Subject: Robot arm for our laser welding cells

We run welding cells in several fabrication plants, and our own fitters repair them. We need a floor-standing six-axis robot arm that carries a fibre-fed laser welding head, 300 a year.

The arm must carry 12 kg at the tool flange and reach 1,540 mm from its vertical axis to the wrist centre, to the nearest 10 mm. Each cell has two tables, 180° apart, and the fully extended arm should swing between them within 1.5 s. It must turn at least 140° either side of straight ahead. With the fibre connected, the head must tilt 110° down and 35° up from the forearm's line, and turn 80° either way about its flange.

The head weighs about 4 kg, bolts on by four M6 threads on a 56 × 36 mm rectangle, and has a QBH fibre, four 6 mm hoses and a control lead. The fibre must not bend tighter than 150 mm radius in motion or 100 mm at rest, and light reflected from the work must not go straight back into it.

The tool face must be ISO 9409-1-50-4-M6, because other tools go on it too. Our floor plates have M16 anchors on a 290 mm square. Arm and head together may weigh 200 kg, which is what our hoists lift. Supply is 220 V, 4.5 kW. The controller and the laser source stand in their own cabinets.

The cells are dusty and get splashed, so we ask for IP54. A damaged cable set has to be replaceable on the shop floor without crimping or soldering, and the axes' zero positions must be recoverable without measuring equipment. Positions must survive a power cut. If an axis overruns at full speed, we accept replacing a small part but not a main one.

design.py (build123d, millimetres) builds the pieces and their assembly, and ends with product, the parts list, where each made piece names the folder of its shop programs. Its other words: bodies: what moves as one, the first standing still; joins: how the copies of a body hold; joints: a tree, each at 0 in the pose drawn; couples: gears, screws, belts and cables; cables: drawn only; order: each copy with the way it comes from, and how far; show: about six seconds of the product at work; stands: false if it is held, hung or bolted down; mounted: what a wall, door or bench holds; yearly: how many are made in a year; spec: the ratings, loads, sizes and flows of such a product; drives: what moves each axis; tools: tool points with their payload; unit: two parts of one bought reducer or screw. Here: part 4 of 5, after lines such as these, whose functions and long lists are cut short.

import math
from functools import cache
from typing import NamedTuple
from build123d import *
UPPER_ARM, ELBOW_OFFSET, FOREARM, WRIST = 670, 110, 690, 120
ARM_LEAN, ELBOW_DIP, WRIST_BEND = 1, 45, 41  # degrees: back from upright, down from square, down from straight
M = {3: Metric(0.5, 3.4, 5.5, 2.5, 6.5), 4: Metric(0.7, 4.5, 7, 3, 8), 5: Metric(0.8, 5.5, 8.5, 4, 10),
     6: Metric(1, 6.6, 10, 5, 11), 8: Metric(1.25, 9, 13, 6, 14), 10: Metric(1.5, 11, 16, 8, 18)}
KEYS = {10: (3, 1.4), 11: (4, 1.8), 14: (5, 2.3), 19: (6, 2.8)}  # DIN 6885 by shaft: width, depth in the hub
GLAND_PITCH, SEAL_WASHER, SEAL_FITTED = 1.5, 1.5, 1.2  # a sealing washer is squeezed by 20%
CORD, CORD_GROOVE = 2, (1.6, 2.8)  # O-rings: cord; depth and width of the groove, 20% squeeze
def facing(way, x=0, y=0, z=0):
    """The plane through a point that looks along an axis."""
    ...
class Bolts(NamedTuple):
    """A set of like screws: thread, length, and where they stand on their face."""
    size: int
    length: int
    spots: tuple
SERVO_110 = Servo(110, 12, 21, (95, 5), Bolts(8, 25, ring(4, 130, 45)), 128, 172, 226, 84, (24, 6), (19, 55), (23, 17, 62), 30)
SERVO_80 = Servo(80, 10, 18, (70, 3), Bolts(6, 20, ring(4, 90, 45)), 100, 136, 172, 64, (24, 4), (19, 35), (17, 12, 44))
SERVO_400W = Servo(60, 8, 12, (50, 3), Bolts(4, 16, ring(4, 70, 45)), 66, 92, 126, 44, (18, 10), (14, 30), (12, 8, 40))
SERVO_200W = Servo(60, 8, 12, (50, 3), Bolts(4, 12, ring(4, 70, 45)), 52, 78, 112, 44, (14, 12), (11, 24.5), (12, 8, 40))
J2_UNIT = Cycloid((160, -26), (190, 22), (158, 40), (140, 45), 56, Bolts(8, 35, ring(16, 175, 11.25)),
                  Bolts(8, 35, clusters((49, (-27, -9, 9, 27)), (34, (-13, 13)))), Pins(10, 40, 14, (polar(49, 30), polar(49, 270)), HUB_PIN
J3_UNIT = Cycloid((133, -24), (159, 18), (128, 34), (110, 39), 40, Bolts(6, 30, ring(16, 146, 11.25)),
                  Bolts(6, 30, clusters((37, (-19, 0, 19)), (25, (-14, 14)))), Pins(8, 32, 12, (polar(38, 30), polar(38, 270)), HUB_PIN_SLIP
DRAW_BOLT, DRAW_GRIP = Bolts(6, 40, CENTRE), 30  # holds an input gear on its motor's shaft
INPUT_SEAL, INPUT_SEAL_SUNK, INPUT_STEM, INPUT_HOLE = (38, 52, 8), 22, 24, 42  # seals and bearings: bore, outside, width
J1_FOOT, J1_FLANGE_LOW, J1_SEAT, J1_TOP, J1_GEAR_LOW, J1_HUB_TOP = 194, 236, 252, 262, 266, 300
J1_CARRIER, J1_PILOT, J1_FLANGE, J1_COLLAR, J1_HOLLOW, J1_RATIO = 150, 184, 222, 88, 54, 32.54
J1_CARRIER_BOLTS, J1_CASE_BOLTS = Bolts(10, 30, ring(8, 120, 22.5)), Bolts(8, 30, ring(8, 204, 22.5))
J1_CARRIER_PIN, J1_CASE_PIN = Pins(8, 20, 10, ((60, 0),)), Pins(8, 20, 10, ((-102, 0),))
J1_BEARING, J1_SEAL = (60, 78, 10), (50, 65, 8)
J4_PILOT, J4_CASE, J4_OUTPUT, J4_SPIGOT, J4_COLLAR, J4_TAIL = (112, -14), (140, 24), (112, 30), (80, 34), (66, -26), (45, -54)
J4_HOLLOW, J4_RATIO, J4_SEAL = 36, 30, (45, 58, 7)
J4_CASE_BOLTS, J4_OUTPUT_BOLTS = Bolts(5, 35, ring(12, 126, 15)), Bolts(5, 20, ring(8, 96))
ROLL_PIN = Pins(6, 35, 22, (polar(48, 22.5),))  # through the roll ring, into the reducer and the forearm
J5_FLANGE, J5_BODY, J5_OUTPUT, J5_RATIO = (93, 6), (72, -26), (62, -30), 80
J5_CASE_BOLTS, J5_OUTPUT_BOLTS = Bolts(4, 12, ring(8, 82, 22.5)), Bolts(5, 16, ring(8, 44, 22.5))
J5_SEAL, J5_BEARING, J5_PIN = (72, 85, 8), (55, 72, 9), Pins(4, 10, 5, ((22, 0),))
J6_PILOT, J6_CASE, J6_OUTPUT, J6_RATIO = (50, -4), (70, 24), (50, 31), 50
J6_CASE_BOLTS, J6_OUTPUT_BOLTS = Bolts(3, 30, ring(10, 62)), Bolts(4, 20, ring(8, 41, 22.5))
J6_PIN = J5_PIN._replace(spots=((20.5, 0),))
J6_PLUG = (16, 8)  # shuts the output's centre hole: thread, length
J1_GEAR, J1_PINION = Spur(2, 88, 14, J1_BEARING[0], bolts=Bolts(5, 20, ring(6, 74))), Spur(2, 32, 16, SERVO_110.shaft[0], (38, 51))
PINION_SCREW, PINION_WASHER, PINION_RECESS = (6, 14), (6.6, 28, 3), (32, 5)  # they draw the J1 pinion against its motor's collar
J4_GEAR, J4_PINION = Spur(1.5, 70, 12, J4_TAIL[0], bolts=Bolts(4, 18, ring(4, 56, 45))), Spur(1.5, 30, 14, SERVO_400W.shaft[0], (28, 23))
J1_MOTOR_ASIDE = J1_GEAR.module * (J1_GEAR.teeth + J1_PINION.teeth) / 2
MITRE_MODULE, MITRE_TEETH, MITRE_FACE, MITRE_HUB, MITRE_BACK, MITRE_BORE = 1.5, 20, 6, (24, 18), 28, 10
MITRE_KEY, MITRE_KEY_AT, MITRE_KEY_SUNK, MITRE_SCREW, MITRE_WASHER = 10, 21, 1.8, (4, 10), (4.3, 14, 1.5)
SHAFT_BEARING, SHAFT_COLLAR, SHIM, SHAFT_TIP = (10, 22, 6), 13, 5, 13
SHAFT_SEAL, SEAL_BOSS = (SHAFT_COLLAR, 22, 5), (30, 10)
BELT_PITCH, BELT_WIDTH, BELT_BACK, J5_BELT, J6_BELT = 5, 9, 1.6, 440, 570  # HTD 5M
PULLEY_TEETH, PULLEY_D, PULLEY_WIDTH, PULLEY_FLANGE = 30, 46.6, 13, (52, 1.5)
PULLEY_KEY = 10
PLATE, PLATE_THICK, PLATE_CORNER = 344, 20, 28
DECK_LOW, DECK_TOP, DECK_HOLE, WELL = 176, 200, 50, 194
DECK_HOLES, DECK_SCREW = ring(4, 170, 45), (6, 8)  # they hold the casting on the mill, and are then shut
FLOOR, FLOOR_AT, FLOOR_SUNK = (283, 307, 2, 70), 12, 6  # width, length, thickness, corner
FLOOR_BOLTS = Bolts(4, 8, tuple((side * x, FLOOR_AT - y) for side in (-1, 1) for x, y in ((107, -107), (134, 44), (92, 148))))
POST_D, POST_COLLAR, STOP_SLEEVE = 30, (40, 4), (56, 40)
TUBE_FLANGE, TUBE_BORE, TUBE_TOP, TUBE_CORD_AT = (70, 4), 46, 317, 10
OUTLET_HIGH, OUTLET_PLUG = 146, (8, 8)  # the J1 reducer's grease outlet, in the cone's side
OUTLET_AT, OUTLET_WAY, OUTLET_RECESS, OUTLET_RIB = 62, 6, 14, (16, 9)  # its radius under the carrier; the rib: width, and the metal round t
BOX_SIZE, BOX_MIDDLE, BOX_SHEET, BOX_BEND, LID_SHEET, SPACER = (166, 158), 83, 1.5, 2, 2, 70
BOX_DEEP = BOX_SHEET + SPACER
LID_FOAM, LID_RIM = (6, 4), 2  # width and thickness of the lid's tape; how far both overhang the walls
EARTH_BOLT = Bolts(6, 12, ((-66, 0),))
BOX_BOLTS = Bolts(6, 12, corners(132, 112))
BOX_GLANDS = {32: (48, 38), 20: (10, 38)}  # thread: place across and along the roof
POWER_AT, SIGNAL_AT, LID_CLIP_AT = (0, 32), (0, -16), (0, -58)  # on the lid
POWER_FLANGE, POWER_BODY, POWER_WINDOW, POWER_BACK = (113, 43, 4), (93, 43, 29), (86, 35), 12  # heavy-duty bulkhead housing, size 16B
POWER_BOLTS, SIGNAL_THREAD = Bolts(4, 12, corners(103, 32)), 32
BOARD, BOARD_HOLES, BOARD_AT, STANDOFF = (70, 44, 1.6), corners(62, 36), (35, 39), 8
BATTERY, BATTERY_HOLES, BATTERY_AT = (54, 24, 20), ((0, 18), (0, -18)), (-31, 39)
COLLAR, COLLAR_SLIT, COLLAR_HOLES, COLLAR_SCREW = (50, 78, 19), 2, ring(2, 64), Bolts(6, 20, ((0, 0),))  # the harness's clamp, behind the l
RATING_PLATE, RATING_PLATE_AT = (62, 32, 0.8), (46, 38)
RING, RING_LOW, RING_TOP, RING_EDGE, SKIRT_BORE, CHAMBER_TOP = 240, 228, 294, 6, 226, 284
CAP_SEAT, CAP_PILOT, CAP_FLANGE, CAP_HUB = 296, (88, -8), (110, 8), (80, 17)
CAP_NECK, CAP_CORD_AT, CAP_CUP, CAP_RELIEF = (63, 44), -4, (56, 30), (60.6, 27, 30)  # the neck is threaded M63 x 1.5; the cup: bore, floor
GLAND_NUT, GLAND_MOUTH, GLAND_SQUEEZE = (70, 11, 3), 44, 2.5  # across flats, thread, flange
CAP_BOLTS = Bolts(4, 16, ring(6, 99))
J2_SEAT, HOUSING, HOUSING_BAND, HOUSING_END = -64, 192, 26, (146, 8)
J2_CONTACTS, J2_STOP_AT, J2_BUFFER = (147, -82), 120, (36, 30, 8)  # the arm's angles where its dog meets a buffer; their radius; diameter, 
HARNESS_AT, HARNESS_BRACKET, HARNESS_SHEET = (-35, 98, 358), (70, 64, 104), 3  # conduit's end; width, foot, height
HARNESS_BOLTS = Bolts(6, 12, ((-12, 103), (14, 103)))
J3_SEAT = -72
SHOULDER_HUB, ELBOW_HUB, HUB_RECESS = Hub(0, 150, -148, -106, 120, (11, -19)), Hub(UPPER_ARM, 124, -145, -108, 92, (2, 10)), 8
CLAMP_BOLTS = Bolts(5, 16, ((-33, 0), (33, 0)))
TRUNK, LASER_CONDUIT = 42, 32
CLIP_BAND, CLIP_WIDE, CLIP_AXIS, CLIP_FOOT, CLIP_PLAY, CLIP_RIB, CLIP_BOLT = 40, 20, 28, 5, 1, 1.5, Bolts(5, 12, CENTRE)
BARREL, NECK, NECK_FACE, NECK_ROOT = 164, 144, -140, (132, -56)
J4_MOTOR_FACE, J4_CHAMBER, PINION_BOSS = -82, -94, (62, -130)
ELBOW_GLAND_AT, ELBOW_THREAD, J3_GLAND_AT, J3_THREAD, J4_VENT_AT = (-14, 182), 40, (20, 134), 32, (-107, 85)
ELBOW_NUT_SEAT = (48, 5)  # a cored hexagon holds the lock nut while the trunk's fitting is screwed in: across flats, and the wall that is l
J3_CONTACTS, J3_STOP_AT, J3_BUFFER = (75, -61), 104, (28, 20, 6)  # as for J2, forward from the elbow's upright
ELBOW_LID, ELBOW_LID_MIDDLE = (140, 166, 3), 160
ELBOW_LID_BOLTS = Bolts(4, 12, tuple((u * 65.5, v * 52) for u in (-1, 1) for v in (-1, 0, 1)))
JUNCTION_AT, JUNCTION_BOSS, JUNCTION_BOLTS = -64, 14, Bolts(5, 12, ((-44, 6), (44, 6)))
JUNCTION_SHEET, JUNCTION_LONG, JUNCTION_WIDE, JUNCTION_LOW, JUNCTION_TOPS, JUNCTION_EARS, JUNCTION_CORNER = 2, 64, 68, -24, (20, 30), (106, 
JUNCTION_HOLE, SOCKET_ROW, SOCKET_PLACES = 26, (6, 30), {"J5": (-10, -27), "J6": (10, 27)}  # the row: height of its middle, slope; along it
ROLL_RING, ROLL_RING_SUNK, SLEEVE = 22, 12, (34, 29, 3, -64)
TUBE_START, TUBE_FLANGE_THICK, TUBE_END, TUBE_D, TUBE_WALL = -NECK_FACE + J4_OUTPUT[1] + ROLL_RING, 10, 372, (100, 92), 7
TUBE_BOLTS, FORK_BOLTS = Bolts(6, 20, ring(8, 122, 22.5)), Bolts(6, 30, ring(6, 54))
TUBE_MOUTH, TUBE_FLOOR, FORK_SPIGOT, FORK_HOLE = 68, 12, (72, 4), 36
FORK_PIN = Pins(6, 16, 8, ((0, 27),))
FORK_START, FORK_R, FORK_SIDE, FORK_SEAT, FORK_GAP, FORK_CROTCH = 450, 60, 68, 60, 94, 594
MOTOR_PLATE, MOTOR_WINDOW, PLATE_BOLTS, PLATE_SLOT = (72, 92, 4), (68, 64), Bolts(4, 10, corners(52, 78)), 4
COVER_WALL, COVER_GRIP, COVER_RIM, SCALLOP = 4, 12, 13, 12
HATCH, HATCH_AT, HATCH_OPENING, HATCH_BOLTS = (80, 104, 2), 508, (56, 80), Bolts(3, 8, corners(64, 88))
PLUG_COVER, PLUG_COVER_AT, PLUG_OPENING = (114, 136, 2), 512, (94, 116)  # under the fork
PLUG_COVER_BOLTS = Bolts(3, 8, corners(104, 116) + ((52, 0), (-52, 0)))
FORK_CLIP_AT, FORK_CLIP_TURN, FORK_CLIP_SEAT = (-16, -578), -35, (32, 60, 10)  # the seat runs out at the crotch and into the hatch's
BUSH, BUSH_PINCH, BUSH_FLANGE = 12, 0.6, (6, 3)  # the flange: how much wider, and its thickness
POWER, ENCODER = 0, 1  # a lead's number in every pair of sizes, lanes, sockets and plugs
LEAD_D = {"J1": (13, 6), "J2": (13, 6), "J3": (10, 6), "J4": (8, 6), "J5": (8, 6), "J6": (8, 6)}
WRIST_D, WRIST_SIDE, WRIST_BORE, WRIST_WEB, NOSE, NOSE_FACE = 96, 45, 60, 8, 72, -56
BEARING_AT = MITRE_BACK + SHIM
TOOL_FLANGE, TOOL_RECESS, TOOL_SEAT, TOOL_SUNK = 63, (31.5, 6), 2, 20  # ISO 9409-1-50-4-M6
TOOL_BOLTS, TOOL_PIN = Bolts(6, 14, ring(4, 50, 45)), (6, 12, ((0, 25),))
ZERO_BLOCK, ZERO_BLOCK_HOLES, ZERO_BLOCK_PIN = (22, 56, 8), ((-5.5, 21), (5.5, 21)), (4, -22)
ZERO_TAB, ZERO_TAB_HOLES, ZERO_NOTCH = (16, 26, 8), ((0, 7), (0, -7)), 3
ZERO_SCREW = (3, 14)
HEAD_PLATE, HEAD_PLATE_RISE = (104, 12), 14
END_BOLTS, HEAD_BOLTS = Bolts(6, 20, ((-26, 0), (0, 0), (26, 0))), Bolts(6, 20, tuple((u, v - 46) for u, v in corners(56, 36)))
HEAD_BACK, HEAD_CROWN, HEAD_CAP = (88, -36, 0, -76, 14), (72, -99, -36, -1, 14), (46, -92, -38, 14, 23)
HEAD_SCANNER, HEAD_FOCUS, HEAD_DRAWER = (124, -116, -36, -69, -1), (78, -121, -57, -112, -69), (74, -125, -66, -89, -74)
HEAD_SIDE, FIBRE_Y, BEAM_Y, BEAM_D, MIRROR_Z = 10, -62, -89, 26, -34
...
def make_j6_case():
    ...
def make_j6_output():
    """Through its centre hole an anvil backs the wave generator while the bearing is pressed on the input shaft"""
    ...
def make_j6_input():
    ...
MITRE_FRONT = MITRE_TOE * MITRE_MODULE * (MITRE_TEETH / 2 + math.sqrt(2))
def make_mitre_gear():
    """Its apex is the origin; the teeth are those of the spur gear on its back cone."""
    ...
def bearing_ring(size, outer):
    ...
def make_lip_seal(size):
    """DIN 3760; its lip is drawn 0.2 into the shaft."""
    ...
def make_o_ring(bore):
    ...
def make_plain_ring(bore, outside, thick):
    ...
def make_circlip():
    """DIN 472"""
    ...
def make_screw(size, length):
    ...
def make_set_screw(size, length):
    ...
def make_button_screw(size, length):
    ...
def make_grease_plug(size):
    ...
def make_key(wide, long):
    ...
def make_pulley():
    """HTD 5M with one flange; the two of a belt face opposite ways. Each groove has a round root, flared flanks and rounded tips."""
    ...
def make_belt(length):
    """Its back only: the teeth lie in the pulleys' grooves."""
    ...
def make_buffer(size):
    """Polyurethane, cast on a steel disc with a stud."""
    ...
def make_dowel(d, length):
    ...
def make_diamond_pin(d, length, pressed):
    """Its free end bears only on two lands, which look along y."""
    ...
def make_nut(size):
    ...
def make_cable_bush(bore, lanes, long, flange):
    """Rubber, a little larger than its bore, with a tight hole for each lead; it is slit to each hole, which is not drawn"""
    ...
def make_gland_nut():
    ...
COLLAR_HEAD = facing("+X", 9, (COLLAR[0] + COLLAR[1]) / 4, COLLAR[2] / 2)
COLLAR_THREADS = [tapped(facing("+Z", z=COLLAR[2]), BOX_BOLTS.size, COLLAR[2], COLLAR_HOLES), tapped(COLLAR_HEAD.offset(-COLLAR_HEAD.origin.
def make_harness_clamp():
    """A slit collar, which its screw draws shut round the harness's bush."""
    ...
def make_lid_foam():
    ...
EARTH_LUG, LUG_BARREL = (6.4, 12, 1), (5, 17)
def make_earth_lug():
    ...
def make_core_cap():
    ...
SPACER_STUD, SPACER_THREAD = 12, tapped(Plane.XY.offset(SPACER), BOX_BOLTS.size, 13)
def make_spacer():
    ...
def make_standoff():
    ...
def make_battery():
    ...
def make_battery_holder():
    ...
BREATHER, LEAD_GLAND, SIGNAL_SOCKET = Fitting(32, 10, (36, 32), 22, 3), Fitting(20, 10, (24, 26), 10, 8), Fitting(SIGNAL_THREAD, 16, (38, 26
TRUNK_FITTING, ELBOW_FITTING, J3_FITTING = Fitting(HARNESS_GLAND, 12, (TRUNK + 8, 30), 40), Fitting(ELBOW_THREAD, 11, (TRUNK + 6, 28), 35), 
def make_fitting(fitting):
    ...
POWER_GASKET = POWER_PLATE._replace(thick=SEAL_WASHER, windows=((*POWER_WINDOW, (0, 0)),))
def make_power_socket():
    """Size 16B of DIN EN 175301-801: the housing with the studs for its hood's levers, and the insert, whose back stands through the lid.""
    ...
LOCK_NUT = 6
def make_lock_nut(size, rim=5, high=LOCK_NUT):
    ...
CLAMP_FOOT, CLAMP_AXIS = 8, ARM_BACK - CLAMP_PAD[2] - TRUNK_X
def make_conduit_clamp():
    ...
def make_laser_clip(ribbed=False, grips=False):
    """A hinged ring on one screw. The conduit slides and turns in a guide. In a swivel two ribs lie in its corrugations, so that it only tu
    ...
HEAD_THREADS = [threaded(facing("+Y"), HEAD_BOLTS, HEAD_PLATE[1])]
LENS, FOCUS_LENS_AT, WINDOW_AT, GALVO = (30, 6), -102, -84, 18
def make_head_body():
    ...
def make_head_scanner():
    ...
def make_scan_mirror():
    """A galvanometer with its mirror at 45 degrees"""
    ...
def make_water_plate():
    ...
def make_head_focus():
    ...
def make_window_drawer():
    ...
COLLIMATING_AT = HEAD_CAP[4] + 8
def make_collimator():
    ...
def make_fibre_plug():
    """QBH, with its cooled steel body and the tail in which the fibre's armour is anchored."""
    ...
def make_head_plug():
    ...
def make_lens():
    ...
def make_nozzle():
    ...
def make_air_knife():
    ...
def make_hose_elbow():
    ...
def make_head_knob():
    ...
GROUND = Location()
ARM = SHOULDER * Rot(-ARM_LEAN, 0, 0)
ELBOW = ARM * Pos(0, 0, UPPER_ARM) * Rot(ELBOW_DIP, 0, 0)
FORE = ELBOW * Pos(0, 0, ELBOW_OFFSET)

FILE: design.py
HAND = FORE * Pos(0, -FOREARM, 0) * Rot(WRIST_BEND - 90, 0, 0)
TOOL = HAND * Pos(0, 0, -WRIST)
HEAD_SEAT = TOOL * BRACKET_END.location
HEAD = HEAD_SEAT * Pos(0, 0, HEAD_PLATE[1]) * Rot(-90, 0, 0)
FLIP = Rot(180, 0, 0)

BOX = BASE_REAR.location
J1_SERVO, J2_SERVO = J1_MOTOR.location * FLIP, J2_MOTOR.location * FLIP
J3_SERVO, J4_SERVO = ELBOW * J3_MOTOR.location * FLIP, ELBOW * J4_MOTOR.location * FLIP * Rot(0, 0, 180)
J5_PLATE, J6_PLATE = (FORE * facing(way, side * FORK_SEAT, -motor_at).location for way, (side, motor_at) in SIDES.items())
J5_SERVO, J6_SERVO = J5_PLATE * Rot(0, 0, -90), J6_PLATE * Rot(0, 0, -90)
J2_DRIVE, J3_DRIVE, J4_DRIVE = J2_CASE.location, ELBOW * J3_CASE.location, ELBOW * J4_CASE_FACE.location
J5_DRIVE, NEAR_CHEEK = (FORE * facing(way, side * FORK_SEAT, -FOREARM).location for way, (side, _) in SIDES.items())
J5_OUTPUT_PLACE = HAND * facing("+X", FORK_SEAT).location
J6_DRIVE = HAND * WRIST_NOSE.location
BEVEL_PLACE = HAND * facing("-X", -FORK_SEAT).location * Rot(0, 0, 180 / MITRE_TEETH)


def up(z):
    return Pos(0, 0, z)


def way(place, direction=(0, 0, 1)):
    return tuple(round(v, 6) for v in (place * Pos(*direction)).position - place.position)


def point(place, x=0, y=0, z=0):
    return tuple(round(v, 3) for v in (place * Pos(x, y, z)).position)


# ================================================================ parts list
ORANGE, BLACK, STEEL, BRIGHT, PLASTIC, RUBBER = "#f57c20 paint", "#1c1e24 paint", "blackened steel", "steel", "#202228 plastic", "black rubber"
SILVER, RED, GOLD, PALE = "#b9bec0 paint", "#8c2230 paint", "#a08c3c paint", "#dcd8d2 plastic"
# Elbow housing, forearm tube, fork and wrist body come from the foundry in temper T6: solution treated at 540 C, quenched in hot water and aged at 155 C, to 75 HB or more.
IRON, CAST_ALLOY, ALLOY, SHEET, GEAR_STEEL = "ductile iron", "aluminium A356", "aluminium 6061-T6", "steel DC01", "alloy steel 42CrMo4"

class Entry(NamedTuple):
    make: object
    sizes: tuple
    listing: dict
    copies: list  # (body, place)


PARTS = {}


def made(name, make, material, finish, *copies):
    PARTS[name] = Entry(make, (), {"folder": name.lower().replace(" ", "_"), "material": material, "finish": finish}, list(copies))


def bought(name, make, sizes, what, *copies, **more):
    PARTS[name] = Entry(make, sizes, {"bought": what, **more}, list(copies))


def at_spots(body, place, spots):
    return [(body, place * Pos(u, v, 0)) for u, v in spots]


def screws(name, bolts, *seats, finish=STEEL, grade=""):
    """ISO 4762 cap screws; each seat is a body and the face under the heads."""
    bought(name, make_screw, bolts[:2], f"ISO4762 M{bolts.size}x{bolts.length} {grade}".strip(), *(copy for seat_ in seats for copy in at_spots(*seat_, bolts.spots)), finish=finish)


def dowels(name, pins, *copies, hard=False):
    """Each copy stands on the end that is pressed in."""
    what, more = ("hardened dowel ISO 8734 {}x{} m6", {"material": "bearing steel 100Cr6"}) if hard else ("ISO2338 {}x{}", {})
    bought(name, make_dowel, pins[:2], what.format(*pins), *copies, finish=BRIGHT, **more)


def standing(body, face, pins):
    return at_spots(body, face * up(-pins.pressed), pins.spots)


def thread(on, d, pitch, length, male=False):
    return {"male": male, "d": d, "pitch": pitch, "from": point(on.location), "to": point(on.location, z=-length)}


def threads(cuts):
    return [thread(cut.on.shift_origin(cut.on.from_local_coords((u, v, 0))), cut.d, cut.pitch, cut.depth) for cut in cuts if cut.kind == "tap" for u, v in cut.spots]


def servo_motor(name, servo, rating, grams, *mounts):
    """A mount is the body that carries the motor, its place, the rotor's body, and the rotor's turn."""
    what = f"AC servo motor {servo.frame} frame {rating} with shaft seal, 24 V brake and absolute encoder"
    fixed = [(body, place) for body, place, _, _ in mounts]
    sockets = [thread(face, size, 1, plug_grip(size), True) for face, size in zip(socket_faces(servo), servo.sockets)]
    bought(f"{name} stator", make_stator, (servo,), what, *fixed, finish=BLACK, grams=round(0.58 * grams))
    bought(f"{name} brake", make_brake, (servo,), what, *fixed, finish=BLACK, grams=round(0.18 * grams))
    bought(f"{name} encoder", make_encoder, (servo,), what, *fixed, finish=BLACK, grams=round(0.05 * grams), threads=sockets)
    bought(f"{name} rotor", make_rotor, (servo,), what, *((rotor, place * Rot(0, 0, angle)) for _, place, rotor, angle in mounts),
           finish=BRIGHT, material="steel C45", grams=round(0.19 * grams), threads=threads(SHAFT_ENDS.get(servo, [])))


def reducer(what, *parts):
    """A part is its name, function, sizes, body, places, grams, finish and tapped holes."""
    for name, make, sizes, body, places, grams, finish, cuts in parts:
        bought(name, make, sizes, what, *((body, place) for place in places), finish=finish, material="alloy steel 42CrMo4", grams=grams, threads=threads(cuts))


def ball_bearing(name, size, what, *mounts, **more):
    """A mount is the outer ring's body, the inner ring's, and the place."""
    for k, side in enumerate(("outer", "inner")):
        bought(f"{name} {side}", bearing_ring, (size, side == "outer"), what, *((mount[k], mount[2]) for mount in mounts), finish=BRIGHT, **more)


def lip_seal(name, size, *copies):
    bought(name, make_lip_seal, (size,), "shaft seal DIN 3760 {}x{}x{} NBR".format(*size), *copies, finish=RUBBER, material="rubber NBR")


def o_ring(name, seat_d, *copies, on_face=False):
    """In a groove on a spigot it is the next whole size down, stretched; on a face it lies in the corner of a recess."""
    bore = seat_d - 2 * (CORD if on_face else CORD_GROOVE[0])
    bought(name, make_o_ring, (bore,), f"ORING {math.floor(bore)}x{CORD}", *copies, finish=RUBBER, material="rubber NBR")


def cable_bush(name, bore, lanes, body, place, long=BUSH, flange=False, leads=LEAD_D):
    holes = tuple((*spot, d) for axis, pair in lanes.items() for spot, d in zip(pair, leads[axis]))
    bought(name, make_cable_bush, (bore, holes, long, flange), f"split rubber cable bush {bore}x{long}{' with flange' * flange}, {len(holes)} holes", (body, place), finish=RUBBER, material="rubber NBR")


def fitting(name, size, what, body, place, finish, grams, wall=0):
    """With a wall, a lock nut holds it from behind."""
    bought(name, make_fitting, (size,), what, (body, place), finish=finish, grams=grams, threads=[thread(Plane.XY, size.thread, GLAND_PITCH, size.reach, True)])
    if wall:
        bought(f"{name} nut", make_lock_nut, (size.thread,), f"lock nut M{size.thread}x1.5", (body, place * up(-wall - LOCK_NUT)), finish="nickel", material="brass C360",
               threads=[thread(Plane.XY.offset(LOCK_NUT), size.thread, GLAND_PITCH, LOCK_NUT)])


def sealed_fitting(name, size, what, place, finish, grams, wall):
    """In the connector box, on a rubber washer."""
    fitting(name, size, what, "base", place, finish, grams, wall + SEAL_FITTED)
    bought(f"{name} washer", make_plain_ring, (size.thread, size.thread + 6, SEAL_WASHER), f"sealing washer M{size.thread} NBR", ("base", place * up(-SEAL_FITTED)), finish=RUBBER, material="rubber NBR")


# ---- base
made("Base", make_base, IRON, BLACK, ("base", GROUND))
made("Cable tube", make_cable_tube, "steel C45", BRIGHT, ("base", up(TUBE_FOOT)))
o_ring("Tube O-ring", J1_HOLLOW, ("base", up(TUBE_FOOT + TUBE_CORD_AT)))
bought("Deck screw", make_set_screw, DECK_SCREW, "ISO4026 M{}x{}".format(*DECK_SCREW), *at_spots("base", up(DECK_TOP), DECK_HOLES))
o_ring("Outlet O-ring", OUTLET_RECESS, ("base", OUTLET_TOP.location * up(CORD / 2 - CORD_GROOVE[0])), on_face=True)
bought("Outlet plug", make_set_screw, OUTLET_PLUG, "socket pipe plug M{}x{}, coated with sealant".format(*OUTLET_PLUG), ("base", OUTLET_MOUTH.location), finish="zinc steel", material="steel C45",
       threads=[thread(Plane.XY, OUTLET_PLUG[0], M[OUTLET_PLUG[0]].pitch, OUTLET_PLUG[1], True)])
made("Base floor", make_base_floor, SHEET, BLACK, ("base", FLOOR_SEAT.location))
bought("Floor screw", make_button_screw, FLOOR_BOLTS[:2], "ISO7380 M{}x{}".format(*FLOOR_BOLTS), *at_spots("base", FLOOR_SEAT.location * up(FLOOR[2]), FLOOR_BOLTS.spots))
made("Stop post", make_stop_post, "structural steel S355", STEEL, ("base", POST_FACE.location))
bought("Stop sleeve", make_plain_ring, (POST_D - 0.6, *STOP_SLEEVE), f"polyurethane tube {STOP_SLEEVE[0]}x{POST_D - 0.6}, 90 Shore A, cut to {STOP_SLEEVE[1]}",
       ("base", POST_FACE.location * up(POST_COLLAR[1])), finish=PLASTIC, material="TPU")
made("Connector box", make_connector_box, SHEET, BLACK, ("base", BOX))
made("Box roof", make_box_roof, SHEET, BLACK, ("base", BOX * facing("-Y", y=BOX_SIZE[1] / 2).location))
made("Box floor", make_box_floor, SHEET, BLACK, ("base", BOX * facing("-Y", y=-BOX_LONG / 2).location))
made("Box lid", make_box_lid, SHEET, BLACK, ("base", BOX * up(BOX_DEEP)))
made("Rating plate", make_rating_plate, "aluminium 5052-H32", "aluminium", ("base", facing("-X", -BOX_SIZE[0] / 2, PLATE / 2 + RATING_PLATE_AT[1], BOX_MIDDLE + RATING_PLATE_AT[0]).location))
bought("Box spacer", make_spacer, (), "hexagon spacer M6x70 male-female", *at_spots("base", BOX * up(BOX_SHEET), BOX_BOLTS.spots + COLLAR_HOLES), finish="zinc steel", material="free-cutting steel 11SMnPb30",
       threads=[thread(Plane.XY, BOX_BOLTS.size, M[BOX_BOLTS.size].pitch, SPACER_STUD, True), *threads([SPACER_THREAD])])
bought("Lid gasket", make_lid_foam, (), "self-adhesive EPDM foam tape {}x{}".format(*LID_FOAM), ("base", BOX * up(BOX_DEEP)), finish=RUBBER, material="foam")
EARTH = BOX * Pos(*EARTH_BOLT.spots[0], BOX_SHEET) * Rot(0, 0, 180)
bought("Earth lug", make_earth_lug, (), "serrated ring terminal M6 for 2.5 mm2", ("base", EARTH), finish="nickel", material="copper")
screws("Earth screw", EARTH_BOLT, ("base", BOX * up(BOX_SHEET + EARTH_LUG[2])), finish="zinc steel")
screws("Box lid screw", BOX_BOLTS._replace(spots=BOX_BOLTS.spots + COLLAR_HOLES), ("base", BOX * up(BOX_DEEP + LID_SHEET)))
COLLAR_PLACE = BOX * up(BOX_SHEET - COLLAR[2])  # it hangs on the lid by the last two spacers, and comes out through the port with it
bought("Harness clamp", make_harness_clamp, (), "slit clamp collar {}x{}x{} with two M6 holes in its face".format(*COLLAR), ("base", COLLAR_PLACE), finish="aluminium", material=ALLOY, threads=threads(COLLAR_THREADS))
screws("Harness clamp screw", COLLAR_SCREW, ("base", COLLAR_PLACE * COLLAR_HEAD.location))
GLANDS = {size: BOX * facing("+Y", across, BOX_SIZE[1] / 2 + SEAL_FITTED, out).location for size, (across, out) in BOX_GLANDS.items()}
LID = BOX * up(BOX_DEEP + LID_SHEET)
POWER_PLACE, SIGNAL_PLACE = (LID * Pos(*spot, SEAL_FITTED) for spot in (POWER_AT, SIGNAL_AT))
sealed_fitting("Breather", BREATHER, "pressure compensation plug M32 with membrane, IP66", GLANDS[32], PLASTIC, 30, BOX_SHEET)
sealed_fitting("Lead gland", LEAD_GLAND, "cable gland M20 with blanking plug", GLANDS[20], "nickel", 35, BOX_SHEET)
sealed_fitting("Signal socket", SIGNAL_SOCKET, "keyed panel socket M32, 37 poles, 50 V 5 A, for six encoders", SIGNAL_PLACE, "nickel", 120, LID_SHEET)
bought("Power socket", make_power_socket, (), "heavy-duty panel socket size 16B with crimp insert, 40 poles and earth, 500 V 16 A", ("base", POWER_PLACE), finish=SILVER, grams=290)
bought("Power socket gasket", cut_flat, (POWER_GASKET,), "flange gasket size 16B NBR", ("base", POWER_PLACE * up(-SEAL_FITTED)), finish=RUBBER, material="rubber NBR")
screws("Power socket screw", POWER_BOLTS, ("base", POWER_PLACE * up(POWER_FLANGE[2])))
bought("Power socket nut", make_nut, (POWER_BOLTS.size,), f"ISO4032 M{POWER_BOLTS.size}", *at_spots("base", LID * Pos(*POWER_AT, -LID_SHEET) * FLIP, POWER_BOLTS.spots), finish="zinc steel")
SHELF = BOX * facing("-Y", y=-BOX_SIZE[1] / 2).location * FLIP
BOARD_PLACE, BATTERY_PLACE = (SHELF * Pos(u, -v, STANDOFF) for u, v in (BOARD_AT, BATTERY_AT))
bought("Standoff", make_standoff, (), f"STANDOFF M3x{STANDOFF}", *at_spots("base", SHELF, tuple((u, -v) for u, v in STANDOFF_SPOTS)))
made("Battery board", make_battery_board, "FR4", "green", ("base", BOARD_PLACE))
BATTERY_UNIT = "lithium battery pack 3.6 V 3.6 Ah ER17505 with holder, fuse and plug"
bought("Battery holder", make_battery_holder, (), BATTERY_UNIT, ("base", BATTERY_PLACE), finish=PLASTIC, material="PA6", grams=6)
bought("Battery pack", make_battery, (), BATTERY_UNIT, ("base", BATTERY_PLACE * up(BOARD[2])), finish="#3050a0 plastic", grams=34)
screws("Board screw", Bolts(3, 6, BOARD_HOLES), ("base", BOARD_PLACE * up(BOARD[2])))
screws("Battery screw", Bolts(3, 6, BATTERY_HOLES), ("base", BATTERY_PLACE * up(BOARD[2])))

# ---- J1 and the turret
reducer("hollow cycloidal reducer size 50C, ratio 32.54, 490 N m",
        ("J1 case", make_j1_case, (), "turret", [GROUND], 4300, STEEL, []),
        ("J1 carrier", make_j1_carrier, (), "base", [GROUND], 7200, BRIGHT, J1_CARRIER_CUTS),
        ("J1 main bearing", main_bearing, (J1_JOURNAL, J1_RACE), "base", [up(z) for z in J1_BEARINGS_AT], 520, BRIGHT, []),
        ("J1 input", make_j1_input, (), "J1 input", [GROUND], 850, BRIGHT, J1_INPUT_CUTS))
o_ring("J1 O-ring", J1_PILOT, ("turret", up(J1_CORD_AT)))
screws("J1 carrier screw", J1_CARRIER_BOLTS, ("base", DECK_SEAT.location), grade="12.9")
screws("J1 case screw", J1_CASE_BOLTS, ("turret", up(J1_FLANGE_LOW) * FLIP), grade="12.9")
# The pilots centre the reducer, and the pins only clock it: each is pressed in with its lands across the radius.
bought("J1 dowel", make_diamond_pin, J1_CARRIER_PIN[:3], "hardened diamond locating pin {}x{}, shank p6, head f7".format(*J1_CARRIER_PIN),
       *standing("base", up(J1_FOOT), J1_CARRIER_PIN), *standing("turret", up(J1_SEAT) * FLIP, J1_CASE_PIN), finish=BRIGHT, material="bearing steel 100Cr6")
made("J1 gear", make_j1_gear, GEAR_STEEL, BRIGHT, ("J1 input", up(J1_GEAR_LOW)))
screws("J1 gear screw", J1_GEAR.bolts, ("J1 input", up(J1_GEAR_LOW + J1_GEAR.width)))
J1_MESH = 180 / J1_PINION.teeth
J1_PINION_PLACE = Pos(J1_MOTOR_ASIDE, 0, J1_GEAR_LOW - 1) * Rot(0, 0, J1_MESH)
made("J1 pinion", make_j1_pinion, GEAR_STEEL, BRIGHT, ("J1 rotor", J1_PINION_PLACE))
bought("Pinion washer", make_plain_ring, PINION_WASHER, "shaft end washer {}x{}x{}".format(*PINION_WASHER), ("J1 rotor", J1_PINION_PLACE * FLIP), finish=STEEL, material="steel C45")
bought("Pinion screw", make_button_screw, PINION_SCREW, "ISO7380 M{}x{}".format(*PINION_SCREW), ("J1 rotor", J1_PINION_PLACE * FLIP * up(PINION_WASHER[2])))
made("Turret", make_turret, IRON, ORANGE, ("turret", GROUND))
made("Turret cap", make_turret_cap, "steel C45", ORANGE, ("turret", up(CAP_SEAT)))
screws("Cap screw", CAP_BOLTS, ("turret", up(CAP_SEAT + CAP_FLANGE[1])))
ball_bearing("J1 gear bearing", J1_BEARING, "ball bearing 6812-2RS 60x78x10", ("turret", "J1 input", up(CAP_SEAT + CAP_BEARING_TOP - J1_BEARING[2])), material="bearing steel 100Cr6")
lip_seal("J1 seal", J1_SEAL, ("turret", up(CAP_SEAT + CAP_HUB[1] - 3) * FLIP))
o_ring("Cap O-ring", CAP_PILOT[0], ("turret", up(CAP_SEAT + CAP_CORD_AT)))
made("Cable liner", make_cable_liner, "acetal (POM)", PLASTIC, ("turret", GROUND))
bought("Gland nut", make_gland_nut, (), f"pressure nut of a cable gland M{CAP_NECK[0]}x1.5", ("turret", up(CAP_SEAT + CAP_NECK[1])), finish="nickel", material="brass C360",
       threads=[thread(Plane.XY, CAP_NECK[0], GLAND_PITCH, GLAND_NUT[1])])
bought("Small grease plug", make_grease_plug, (6,), "grease plug M6", *at_spots("turret", up(RING_TOP), TURRET_CLAMP_HOLES),
       ("turret", J1_DRAIN.location), ("turret", J2_VENT.location), ("elbow", ELBOW * J3_VENT.location), ("elbow", ELBOW * J4_VENT.location), ("wrist", HAND * WRIST_VENT.location),
       finish=STEEL, material="steel C45", threads=[thread(Plane.XY, 6, M[6].pitch, 7, True)])
HARNESS = Pos(*HARNESS_AT[:2], RING_TOP)
TRUNK_START = facing("-X", *HARNESS_AT).location
made("Harness bracket", make_harness_bracket, SHEET, ORANGE, ("turret", HARNESS))
screws("Harness screw", HARNESS_BOLTS, ("turret", up(RING_TOP + HARNESS_SHEET)))
fitting("Trunk fitting", TRUNK_FITTING, f"conduit fitting M{HARNESS_GLAND} for {TRUNK} mm corrugated conduit", "turret", TRUNK_START, PLASTIC, 60, HARNESS_SHEET)
servo_motor("Main motor", SERVO_110, "2.4 kW 7.7 N m 3000 rpm (3500 top) 220 V 10 A", 8300, ("turret", J1_SERVO, "J1 rotor", -J1_MESH), ("turret", J2_SERVO, "J2 rotor", 180))
screws("Main motor screw", SERVO_110.bolts, *(("turret", place * FLIP * up(SERVO_110.flange)) for place in (J1_SERVO, J2_SERVO)))

# ---- J2, J3 and the upper arm
for axis, unit, place, housing, rating, grams in (("J2", J2_UNIT, J2_DRIVE, "turret", "100N, ratio 121, 1000 N m", (3900, 5900, 420, 660)),
                                                  ("J3", J3_UNIT, J3_DRIVE, "elbow", "42N, ratio 105, 412 N m", (2300, 2900, 290, 560))):
    carrier = (ARM * facing("-X", J2_SEAT).location) if axis == "J2" else ARM * facing("-X", J3_SEAT, 0, UPPER_ARM).location
    races, heights = cycloid_bearings(unit)
    reducer(f"cycloidal reducer size {rating}, with input gear",
            (f"{axis} case", make_cycloid_case, (unit,), housing, [place], grams[0], ORANGE, []),
            (f"{axis} carrier", make_cycloid_carrier, (unit,), "upper arm", [carrier], grams[1], BRIGHT, CARRIER_CUTS[unit]),
            (f"{axis} main bearing", main_bearing, races, "upper arm", [carrier * up(z) for z in heights], grams[2], BRIGHT, []),
            (f"{axis} input gear", make_input_gear, (unit,), f"{axis} rotor", [place], grams[3], BRIGHT, []))
    screws(f"{axis} draw bolt", DRAW_BOLT, (f"{axis} rotor", place * up(draw_seat(unit))))
    o_ring(f"{axis} O-ring", unit.body[0], (housing, place * up(-6)))
    o_ring(f"{axis} hub O-ring", unit.grease, ("upper arm", carrier * up(unit.carrier[1] - CORD_GROOVE[0] + CORD / 2)), on_face=True)
    screws(f"{axis} case screw", unit.case_bolts, (housing, place * up(unit.flange[1])), finish=ORANGE, grade="12.9")
    dowels(f"{axis} hub dowel", unit.arm_pins, *standing("upper arm", carrier * up(unit.carrier[1]), unit.arm_pins), hard=True)
lip_seal("Input seal", INPUT_SEAL, *((body, place * up(unit.motor_face + INPUT_SEAL_SUNK - INPUT_SEAL[2])) for body, place, unit in (("turret", J2_DRIVE, J2_UNIT), ("elbow", J3_DRIVE, J3_UNIT))))
made("Upper arm", make_upper_arm, IRON, ORANGE, ("upper arm", ARM))
HUB_FLOORS = [ARM * facing("-X", hub.outer + HUB_RECESS, 0, hub.z).location for hub in (SHOULDER_HUB, ELBOW_HUB)]
screws("J2 hub screw", J2_UNIT.arm_bolts, ("upper arm", HUB_FLOORS[0] * up(-hub_sunk(J2_UNIT))), finish=ORANGE, grade="12.9")
screws("J3 hub screw", J3_UNIT.arm_bolts, ("upper arm", HUB_FLOORS[1] * up(-hub_sunk(J3_UNIT))), finish=ORANGE, grade="12.9")
bought("Grease plug", make_grease_plug, (8,), "grease plug M8", *(("upper arm", floor * Pos(*hub.plug)) for floor, hub in zip(HUB_FLOORS, (SHOULDER_HUB, ELBOW_HUB))),
       ("elbow", ELBOW * J4_PLUG.location), ("wrist", HAND * WRIST_PLUG.location), finish="brass", material="brass C360", threads=[thread(Plane.XY, 8, M[8].pitch, 7, True)])
bought("Core cap", make_core_cap, (), "blanking grommet for a 36 mm hole", *(("upper arm", ARM * face.location) for face in WINDOW_FACES), finish=RUBBER, material="rubber NBR")
# From full speed with 12 kg, J2 brings 265 J and J3 90 J: each squeezes its buffer by about half, with 38 and 19 kN.
for name, size, body, place, faces in (("J2 buffer", J2_BUFFER, "turret", GROUND, J2_BUFFER_FACES), ("J3 buffer", J3_BUFFER, "elbow", ELBOW, J3_BUFFER_FACES)):
    bought(name, make_buffer, (size,), "polyurethane stop buffer {}x{} with M{} stud, 95 Shore A".format(*size), *((body, place * face.location) for face in faces),
           finish="#e8782a plastic", material="TPU", threads=[thread(Plane.XY, size[2], M[size[2]].pitch, 1.5 * size[2], True)])
bought("Conduit clamp", make_conduit_clamp, (), f"hinged clip for {TRUNK} mm corrugated conduit", *(("upper arm", ARM * face.location) for face in CLAMP_FACES), finish=PLASTIC, material="PA6")
screws("Clamp screw", CLAMP_BOLTS, *(("upper arm", ARM * face.location * up(CLAMP_FOOT)) for face in CLAMP_FACES))

# ---- the elbow and J4
made("Elbow housing", make_elbow_housing, CAST_ALLOY, ORANGE, ("elbow", ELBOW))
made("Elbow lid", make_elbow_lid, "aluminium 5052-H32", ORANGE, ("elbow", ELBOW * ELBOW_BACK.location))
screws("Elbow lid screw", ELBOW_LID_BOLTS, ("elbow", ELBOW * ELBOW_BACK.location * up(ELBOW_LID[2])))
fitting("Elbow fitting", ELBOW_FITTING, f"conduit fitting M{ELBOW_THREAD} for {TRUNK} mm corrugated conduit", "elbow", ELBOW * ELBOW_GLAND.location, PLASTIC, 45, ELBOW_NUT_SEAT[1])
fitting("J3 gland", J3_FITTING, f"split cable gland M{J3_THREAD}", "elbow", ELBOW * J3_GLAND.location, PLASTIC, 18)
JUNCTION = ELBOW * JUNCTION_SEAT.location
made("Junction bracket", make_junction_bracket, SHEET, "zinc steel", ("elbow", ELBOW * Pos(JUNCTION_SEAT.origin)))
screws("Junction screw", JUNCTION_BOLTS, ("elbow", JUNCTION * up(JUNCTION_SHEET)))

WRIST_SOCKETS = {axis: [JUNCTION * Pos(*spot, JUNCTION_LONG - JUNCTION_SHEET) for spot in pair] for axis, pair in SOCKET_SPOTS.items()}
for kind, (name, rating, grams) in enumerate((("Wrist power socket", "6 poles, 630 V 12 A", 16), ("Wrist encoder socket", "8 poles, 30 V 1.5 A", 8))):
    size, places = SERVO_200W.sockets[kind], [pair[kind] for pair in WRIST_SOCKETS.values()]
    bought(name, make_panel_socket, (size,), f"keyed screened panel socket M{size}, {rating}", *(("elbow", place) for place in places), finish="nickel", grams=grams,
           threads=[thread(Plane.XY.offset(socket_thread(size)), size, 1, socket_thread(size), True)])
    bought(f"{name} nut", make_lock_nut, (size, 3, SOCKET_NUT), f"lock nut M{size}x1", *(("elbow", place * up(JUNCTION_SHEET)) for place in places), finish="nickel", material="brass C360",
           threads=[thread(Plane.XY.offset(SOCKET_NUT), size, 1, SOCKET_NUT)])
servo_motor("J3 motor", SERVO_80, "1 kW 3.2 N m 3000 rpm (4500 top) 220 V 5 A", 4000, ("elbow", J3_SERVO, "J3 rotor", 180))
screws("J3 motor screw", SERVO_80.bolts, ("elbow", J3_SERVO * FLIP * up(SERVO_80.flange)))
J4_MESH = 180 / J4_PINION.teeth
J4_GEAR_PLACE = J4_DRIVE * up(J4_COLLAR[1]) * FLIP
J4_PINION_PLACE = J4_SERVO * Rot(0, 0, J4_MESH) * up(SERVO_400W.collar[1] + J4_PINION.hub[1]) * FLIP
servo_motor("J4 motor", SERVO_400W, "400 W 1.27 N m 3000 rpm (6000 top) 220 V 2.8 A", 1700, ("elbow", J4_SERVO, "J4 rotor", J4_MESH))
screws("J4 motor screw", SERVO_400W.bolts, ("elbow", J4_SERVO * FLIP * up(SERVO_400W.flange)))
made("J4 pinion", make_j4_pinion, GEAR_STEEL, BRIGHT, ("J4 rotor", J4_PINION_PLACE))
bought("J4 set screw", make_set_screw, J4_SET_SCREW, "ISO4026 M{}x{}".format(*J4_SET_SCREW),
       ("J4 rotor", J4_PINION_PLACE * set_screw_face(J4_PINION).location * up(J4_SET_SCREW[1] - (J4_PINION.hub[0] - J4_PINION.bore) / 2 - 0.01)))
made("J4 gear", make_j4_gear, GEAR_STEEL, BRIGHT, ("J4 input", J4_GEAR_PLACE))
screws("J4 gear screw", J4_GEAR.bolts, ("J4 input", J4_GEAR_PLACE * up(J4_GEAR.width)))
reducer("hollow strain wave reducer size 32, ratio 30, 54 N m, with cross-roller bearing",
        ("J4 case", make_j4_case, (), "elbow", [J4_DRIVE], 1550, ORANGE, []),
        ("J4 output", make_j4_output, (), "forearm", [J4_DRIVE], 1200, STEEL, J4_OUTPUT_CUTS),
        ("J4 wave generator", make_j4_input, (), "J4 input", [J4_DRIVE], 650, BRIGHT, J4_INPUT_CUTS))
o_ring("J4 O-ring", J4_PILOT[0], ("elbow", J4_DRIVE * up(J4_CORD_AT)))
lip_seal("J4 seal", J4_SEAL, ("elbow", J4_DRIVE * up(NECK_FACE - J4_CHAMBER - J4_SEAL[2])))
screws("J4 case screw", J4_CASE_BOLTS, ("elbow", J4_DRIVE * up(J4_CASE[1])), finish=ORANGE, grade="12.9")

# ---- the forearm
TUBE = J4_DRIVE * up(J4_OUTPUT[1] + ROLL_RING)
made("Roll ring", make_roll_ring, ALLOY, ORANGE, ("forearm", J4_DRIVE * up(J4_OUTPUT[1])))
screws("Roll ring screw", J4_OUTPUT_BOLTS, ("forearm", TUBE * up(-ROLL_RING_SUNK)), grade="12.9")
dowels("Roll dowel", ROLL_PIN, *at_spots("forearm", TUBE * up(-ROLL_RING - ROLL_PIN_OUT), ROLL_PIN.spots))
made("Cable sleeve", make_cable_sleeve, ALLOY, "aluminium", ("forearm", J4_DRIVE))
made("Forearm tube", make_forearm_tube, CAST_ALLOY, ORANGE, ("forearm", TUBE))
# The tube's screws are driven with a long ball-end bit, which leans 5 degrees to pass the fork.
screws("Tube screw", TUBE_BOLTS, ("forearm", TUBE * up(TUBE_FLANGE_THICK)), finish="zinc steel")
made("Fork", make_fork, CAST_ALLOY, ORANGE, ("forearm", FORE))
screws("Fork screw", FORK_BOLTS, ("forearm", TUBE * up(TUBE_LONG - TUBE_FLOOR) * FLIP))
dowels("Fork dowel", FORK_PIN, *standing("forearm", FORE * FORK_REAR.offset(-FORK_SPIGOT[1] - 1).location, FORK_PIN))
FAR_SIDE, NEAR_SIDE = (FORE * facing(way_, side * FORK_SIDE, -FORK_MIDDLE).location for way_, (side, _) in SIDES.items())
made("Black cover", make_black_cover, CAST_ALLOY, BLACK, ("forearm", NEAR_SIDE))
made("Far cover", make_far_cover, CAST_ALLOY, ORANGE, ("forearm", FAR_SIDE))
screws("Black cover screw", COVER_BOLTS, ("forearm", NEAR_SIDE * up(COVER_GRIP)))
screws("Far cover screw", COVER_BOLTS, ("forearm", FAR_SIDE * up(COVER_GRIP)))
HATCH_PLACE = FORE * HATCH_FACE.location
made("Hatch", make_hatch, "aluminium 5052-H32", ORANGE, ("forearm", HATCH_PLACE))
bought("Hatch screw", make_button_screw, HATCH_BOLTS[:2], "ISO7380 M3x8", *at_spots("forearm", HATCH_PLACE * up(HATCH[2]), HATCH_BOLTS.spots), finish=ORANGE)
PLUG_COVER_PLACE = FORE * PLUG_COVER_FACE.location
made("Plug cover", make_plug_cover, "aluminium 5052-H32", ORANGE, ("forearm", PLUG_COVER_PLACE))
bought("Plug cover screw", make_button_screw, PLUG_COVER_BOLTS[:2], "ISO7380 M3x8", *at_spots("forearm", PLUG_COVER_PLACE * up(PLUG_COVER[2]), PLUG_COVER_BOLTS.spots), finish=ORANGE)
servo_motor("Wrist motor", SERVO_200W, "200 W 0.64 N m 3000 rpm (6000 top) 220 V 1.6 A", 1300, ("forearm", J5_SERVO, "J5 rotor", 0), ("forearm", J6_SERVO, "J6 rotor", 0))
screws("Wrist motor screw", SERVO_200W.bolts, *(("forearm", place * FLIP * up(SERVO_200W.flange)) for place in (J5_SERVO, J6_SERVO)))
made("Motor plate", make_motor_plate, "mild steel S235", "zinc steel", ("forearm", J5_PLATE), ("forearm", J6_PLATE))
screws("Plate screw", PLATE_BOLTS, *(("forearm", place * up(MOTOR_PLATE[2])) for place in (J5_PLATE, J6_PLATE)))
PULLEY_SHAFTS = (("J5 rotor", J5_SERVO), ("J6 rotor", J6_SERVO), ("J5 input", J5_DRIVE), ("bevel shaft", BEVEL_PLACE))
bought("Pulley", make_pulley, (), f"toothed pulley HTD {PULLEY_TEETH}-5M-{BELT_WIDTH}, one flange, bore {PULLEY_SHAFT[0]} H7 with keyway",
       *((body, place * (up(PULLEY_SEAT) if k < 2 else up(PULLEY_SEAT + PULLEY_WIDTH) * FLIP)) for k, (body, place) in enumerate(PULLEY_SHAFTS)), finish="aluminium", material=ALLOY)
bought("Pulley washer", make_plain_ring, END_WASHER, "large washer 3.2x15x1", *((body, place * up(PULLEY_SEAT + PULLEY_WIDTH)) for body, place in PULLEY_SHAFTS), finish="zinc steel", material=SHEET)
bought("Pulley screw", make_button_screw, END_SCREW, "ISO7380 M3x8", *((body, place * up(PULLEY_SEAT + PULLEY_WIDTH + END_WASHER[2])) for body, place in PULLEY_SHAFTS))
for name, length, (way_, (side, motor_at)) in zip(("J5 belt", "J6 belt"), (J5_BELT, J6_BELT), SIDES.items()):
    bought(name, make_belt, (length,), f"toothed belt HTD {length}-5M-{BELT_WIDTH}", ("forearm", FORE * facing(way_, side * (FORK_SEAT + PULLEY_SEAT + PULLEY_WIDTH / 2), -(motor_at + FOREARM) / 2).location),
           finish=RUBBER, material="rubber CR")

# ---- J5, J6 and the wrist
reducer("strain wave reducer size 20, ratio 80, 44 N m, with input shaft and cross-roller bearing",
        ("J5 case", make_j5_case, (), "forearm", [J5_DRIVE], 520, STEEL, []),
        ("J5 output", make_j5_output, (), "wrist", [J5_OUTPUT_PLACE], 380, BRIGHT, J5_OUTPUT_CUTS),
        ("J5 wave generator", make_j5_input, (), "J5 input", [J5_DRIVE], 150, BRIGHT, [END_THREAD]))
screws("J5 case screw", J5_CASE_BOLTS, ("forearm", J5_DRIVE * up(J5_FLANGE[1])))
screws("J5 output screw", J5_OUTPUT_BOLTS, ("wrist", J5_OUTPUT_PLACE * up(J5_OUTPUT[1] - WRIST_WEB) * FLIP))
made("Wrist body", make_wrist_body, CAST_ALLOY, ORANGE, ("wrist", HAND))
dowels("Wrist dowel", J5_PIN, *standing("wrist", HAND * facing("+X", J5_FACE).location, J5_PIN), *standing("tool", J6_DRIVE * up(J6_OUTPUT[1]) * FLIP, J6_PIN))
lip_seal("J5 seal", J5_SEAL, ("wrist", HAND * WRIST_FAR.location * FLIP))
ball_bearing("J5 bearing", J5_BEARING, "ball bearing 6811-2RS 55x72x9", ("wrist", "forearm", NEAR_CHEEK * up(JOURNAL_TOP - J5_BEARING[2])), material="bearing steel 100Cr6")
made("Trunnion", make_trunnion, "steel C45", STEEL, ("forearm", NEAR_CHEEK))
screws("Trunnion screw", J5_CASE_BOLTS, ("forearm", NEAR_CHEEK * up(J5_FLANGE[1])))
made("Bevel shaft", make_bevel_shaft, "alloy steel 42CrMo4", BRIGHT, ("bevel shaft", BEVEL_PLACE))
lip_seal("Shaft seal", SHAFT_SEAL, ("forearm", NEAR_CHEEK * up(SEAL_BOSS[1]) * FLIP))
bought("Shaft key", make_key, (KEY_WIDE, PULLEY_KEY), "parallel key DIN 6885 A 4x4x10", ("bevel shaft", BEVEL_PLACE * facing("+X", PULLEY_SHAFT[0] / 2 - KEY_SUNK, 0, KEY_AT).location), finish=BRIGHT, material="steel C45")
J6_APEX, SHAFT_APEX = J6_DRIVE * up(NOSE_FACE), BEVEL_PLACE * up(-FORK_SEAT)
ball_bearing("Shaft bearing", SHAFT_BEARING, "BEARING 6900", ("forearm", "bevel shaft", NEAR_CHEEK * up(OUTER_BEARING_AT)), ("forearm", "bevel shaft", NEAR_CHEEK * up(TRUNNION_NOSE)),
             ("wrist", "J6 input", J6_APEX * up(BEARING_AT)))
made("Bearing spacer", make_bearing_spacer, "free-cutting steel 11SMnPb30", BRIGHT, ("forearm", NEAR_CHEEK * up(TRUNNION_NOSE + SHAFT_BEARING[2])))
made("Inner spacer", make_inner_spacer, "free-cutting steel 11SMnPb30", BRIGHT, ("bevel shaft", NEAR_CHEEK * up(TRUNNION_NOSE + SHAFT_BEARING[2])))
bought("Circlip", make_circlip, (), "internal circlip DIN 472 22x1", ("forearm", NEAR_CHEEK * up(TRUNNION_NOSE - CIRCLIP[1])), finish=STEEL, material="spring steel", flexible=True)
MITRES = (("bevel shaft", SHAFT_APEX), ("J6 input", J6_APEX))
made("Gear shim", make_gear_shim, "free-cutting steel 11SMnPb30", BRIGHT, *((body, place * up(MITRE_BACK)) for body, place in MITRES))
bought("Mitre gear", make_mitre_gear, (), "hardened mitre gear module 1.5, 20 teeth, bore 10 H7 with keyway", *MITRES, finish=STEEL, material="steel C45")
bought("Mitre key", make_key, (KEYS[MITRE_BORE][0], MITRE_KEY), "parallel key DIN 6885 A 3x3x10",
       *((body, place * facing("+X", MITRE_BORE / 2 - MITRE_KEY_SUNK, 0, MITRE_KEY_AT).location) for body, place in MITRES), finish=BRIGHT, material="steel C45")
bought("Mitre washer", make_plain_ring, MITRE_WASHER, "shaft end washer {}x{}x{}".format(*MITRE_WASHER), *((body, place * up(MITRE_FRONT) * FLIP) for body, place in MITRES), finish=STEEL, material="steel C45")
bought("Mitre screw", make_button_screw, MITRE_SCREW, "ISO7380 M{}x{}".format(*MITRE_SCREW), *((body, place * up(MITRE_FRONT - MITRE_WASHER[2]) * FLIP) for body, place in MITRES))
made("Bearing housing", make_bearing_housing, ALLOY, "aluminium", ("wrist", J6_APEX * up(BEARING_AT)))
reducer("flat strain wave reducer size 20, ratio 50, 17 N m, with input shaft and cross-roller bearing",
        ("J6 case", make_j6_case, (), "wrist", [J6_DRIVE], 340, ORANGE, []),
        ("J6 output", make_j6_output, (), "tool", [J6_DRIVE], 260, ORANGE, J6_OUTPUT_CUTS),
        ("J6 wave generator", make_j6_input, (), "J6 input", [J6_DRIVE], 130, BRIGHT, mitre_cuts(NOSE_FACE)))
bought("J6 centre plug", make_set_screw, J6_PLUG, f"socket pipe plug DIN 906 M{J6_PLUG[0]}x{GLAND_PITCH}, coated with sealant", ("tool", J6_DRIVE * up(J6_OUTPUT[1])), finish="zinc steel", material="steel C45",
       threads=[thread(Plane.XY, J6_PLUG[0], GLAND_PITCH, J6_PLUG[1], True)])
screws("J6 case screw", J6_CASE_BOLTS, ("wrist", J6_DRIVE * up(J6_CASE[1])))
made("Tool flange", make_tool_flange, "alloy steel 42CrMo4", ORANGE, ("tool", J6_DRIVE * up(J6_OUTPUT[1])))
screws("Flange screw", J6_OUTPUT_BOLTS, ("tool", TOOL * FLIP * up(-TOOL_SUNK)))
ZERO_BLOCKS = (("elbow", ELBOW * J4_ZERO.location), ("wrist", HAND * NOSE_ZERO.location))
ZERO_TABS = (("forearm", FORE * CHEEK_ZERO.location), ("wrist", HAND * WRIST_ZERO.location))
made("Zero block", make_zero_block, "acetal (POM)", PLASTIC, *ZERO_BLOCKS)
made("Zero tab", make_zero_tab, "acetal (POM)", PLASTIC, *ZERO_TABS)
screws("Zero block screw", Bolts(*ZERO_SCREW, ZERO_BLOCK_HOLES), *((body, place * up(ZERO_BLOCK[2])) for body, place in ZERO_BLOCKS))
screws("Zero tab screw", Bolts(*ZERO_SCREW, ZERO_TAB_HOLES), *((body, place * up(ZERO_TAB[2])) for body, place in ZERO_TABS))

# ---- plugs: the power plug, then the encoder's, with the turn of their tails. Each passes every bore on its lead's way, so that the harness goes in finished.
MOTORS = {"J1": ("turret", J1_SERVO, SERVO_110, (0, 90)), "J2": ("turret", J2_SERVO, SERVO_110, (0, 90)), "J3": ("elbow", J3_SERVO, SERVO_80, (0, 0)),
          "J4": ("elbow", J4_SERVO, SERVO_400W, (90, 90)), "J5": ("forearm", J5_SERVO, SERVO_200W, (45, 0)), "J6": ("forearm", J6_SERVO, SERVO_200W, (150, 135))}
PLUGS = {axis: [place * face.location * up(-plug_grip(size)) * Rot(0, 0, tail) for face, size, tail in zip(socket_faces(servo), servo.sockets, tails)]
         for axis, (_, place, servo, tails) in MOTORS.items()}
JUNCTION_PLUGS = {axis: [place * up(JUNCTION_SHEET + SOCKET_STANDS) * Rot(0, 0, 90 - SOCKET_ROW[1]) for place in pair] for axis, pair in WRIST_SOCKETS.items()}
STRAIGHT = {("J1", POWER), ("J2", POWER), ("J3", POWER), ("J3", ENCODER)}
for name, axes, kind, rating, grams in (("Large power plug", ("J1", "J2"), POWER, "6 poles, 630 V 30 A", 110), ("Large encoder plug", ("J1", "J2"), ENCODER, "12 poles, 60 V 3 A", 60),
                                        ("J3 power plug", ("J3",), POWER, "6 poles, 630 V 20 A", 55), ("J3 encoder plug", ("J3",), ENCODER, "8 poles, 30 V 2 A", 18),
                                        ("Small power plug", ("J4", "J5", "J6"), POWER, "6 poles, 630 V 12 A", 18), ("Small encoder plug", ("J4", "J5", "J6"), ENCODER, "8 poles, 30 V 1.5 A", 9)):
    size, straight = MOTORS[axes[0]][2].sockets[kind], (axes[0], kind) in STRAIGHT
    bought(name, make_straight_plug if straight else make_plug, (size,), f"keyed {'straight' if straight else 'angled'} servo plug M{size}, {rating}",
           *((MOTORS[axis][0], PLUGS[axis][kind]) for axis in axes), *(("elbow", JUNCTION_PLUGS[axis][kind]) for axis in axes if axis in JUNCTION_PLUGS),
           finish=PLASTIC, grams=grams, threads=[thread(Plane.XY.offset(plug_grip(size)), size, 1, plug_grip(size))])

# ---- bracket and laser head
made("Flange plate", make_flange_plate, ALLOY, "aluminium", ("tool", TOOL))
bought("Tool pin", round_part, (Turned(0, (TOOL_PIN[:2],), edge=0.6),), "ISO2338 6x12", ("tool", TOOL * FLIP * Pos(*TOOL_PIN[2][0], -TOOL_PIN[1] / 2)))
screws("Tool screw", TOOL_BOLTS, ("tool", TOOL * up(BRACKET_LOW + BRACKET_SUNK) * FLIP))
made("Head plate", make_head_plate, ALLOY, "aluminium", ("tool", HEAD_SEAT))
screws("Bracket screw", END_BOLTS, ("tool", HEAD_SEAT * up(HEAD_PLATE[1] - BRACKET_SUNK)))
screws("Head screw", HEAD_BOLTS, ("tool", HEAD_SEAT * Rot(0, 180, 0)))
HEAD_WALL, HEAD_MIDDLE = HEAD_SCANNER[0] / 2, ((HEAD_SCANNER[1] + HEAD_SCANNER[2]) / 2 + 1, (HEAD_SCANNER[3] + HEAD_SCANNER[4]) / 2)
HOSE_ELBOWS = [*(HEAD * facing("-X", -HEAD_WALL - HEAD_SIDE, *spot).location for spot in WATER_PORTS), HEAD * facing("-X", -HEAD_BACK[0] / 2, -12, -34).location,
               HEAD * facing("-X", 1 - COLLIMATOR[0] / 2 - 0.02, FIBRE_Y, HEAD_CAP[4] + 21).location]
HEAD_PARTS = (("Head body", make_head_body, [HEAD], SILVER, 950), ("Head scanner", make_head_scanner, [HEAD], RED, 1100),
              ("Scan mirror", make_scan_mirror, [HEAD * Pos(0, FIBRE_Y, MIRROR_Z) * Rot(0, 0, 180) * Rot(90, 0, 0), HEAD * Pos(0, BEAM_Y, MIRROR_Z)], "chrome", 70),
              ("Water plate", make_water_plate, [HEAD * facing(way_, side * HEAD_WALL, *HEAD_MIDDLE).location for way_, side in (("-X", -1), ("+X", 1))], GOLD, 300),
              ("Focus block", make_head_focus, [HEAD], SILVER, 420), ("Window drawer", make_window_drawer, [HEAD], RED, 110),
              ("Collimator", make_collimator, [HEAD * Pos(0, FIBRE_Y, 0)], BLACK, 220), ("Fibre plug", make_fibre_plug, [HEAD * Pos(0, FIBRE_Y, 0)], "chrome", 160),
              ("Head lens", make_lens, [HEAD * Pos(0, y, z) for y, z in ((FIBRE_Y, COLLIMATING_AT), (BEAM_Y, WINDOW_AT), (BEAM_Y, FOCUS_LENS_AT))], "clear", 9),
              ("Nozzle", make_nozzle, [HEAD * Pos(0, BEAM_Y, 0)], "#6a4c34 paint", 190), ("Air knife", make_air_knife, [HEAD], SILVER, 60),
              ("Hose elbow", make_hose_elbow, HOSE_ELBOWS, "chrome", 14), ("Head plug", make_head_plug, [HEAD * Pos(*HEAD_SOCKET, HEAD_CROWN[4])], PLASTIC, 15),
              ("Head knob", make_head_knob, [HEAD * facing("-X", -HEAD_BACK[0] / 2, y, -70).location for y in (-10, -27)], PLASTIC, 3))
for name, make, places, finish, grams in HEAD_PARTS:
    bought(name, make, (), "wobble laser welding head 3 kW, QBH, water cooled", *(("tool", place) for place in places), finish=finish, grams=grams, threads=threads(HEAD_THREADS * (make is make_head_body)))

# ---- what holds the laser conduit: a guide on the box's lid, a guide and a swivel behind the upper arm, a clamp on the fork, and the cuff at its end
CLIPS = (("base", LID * Pos(*LID_CLIP_AT) * Rot(0, 0, 90)), *(("upper arm", ARM * face.location) for face in CLIP_FACES), ("forearm", FORE * FORK_CLIP.location * Rot(0, 0, FORK_CLIP_TURN + 180)))
bought("Laser clip", make_laser_clip, (), f"hinged guide clip for {LASER_CONDUIT} mm corrugated conduit", *CLIPS[:-2], finish=PLASTIC, material="PA6")
bought("Laser swivel", make_laser_clip, (True,), f"hinged swivel clip with ribs for {LASER_CONDUIT} mm corrugated conduit", CLIPS[-2], finish=PLASTIC, material="PA6")

bought("Laser clamp", make_laser_clip, (True, True), f"hinged clamp with strain-relief ribs for {LASER_CONDUIT} mm corrugated conduit", CLIPS[-1], finish=PLASTIC, material="PA6")
screws("Clip screw", CLIP_BOLT, *((body, place * up(CLIP_FOOT)) for body, place in CLIPS))
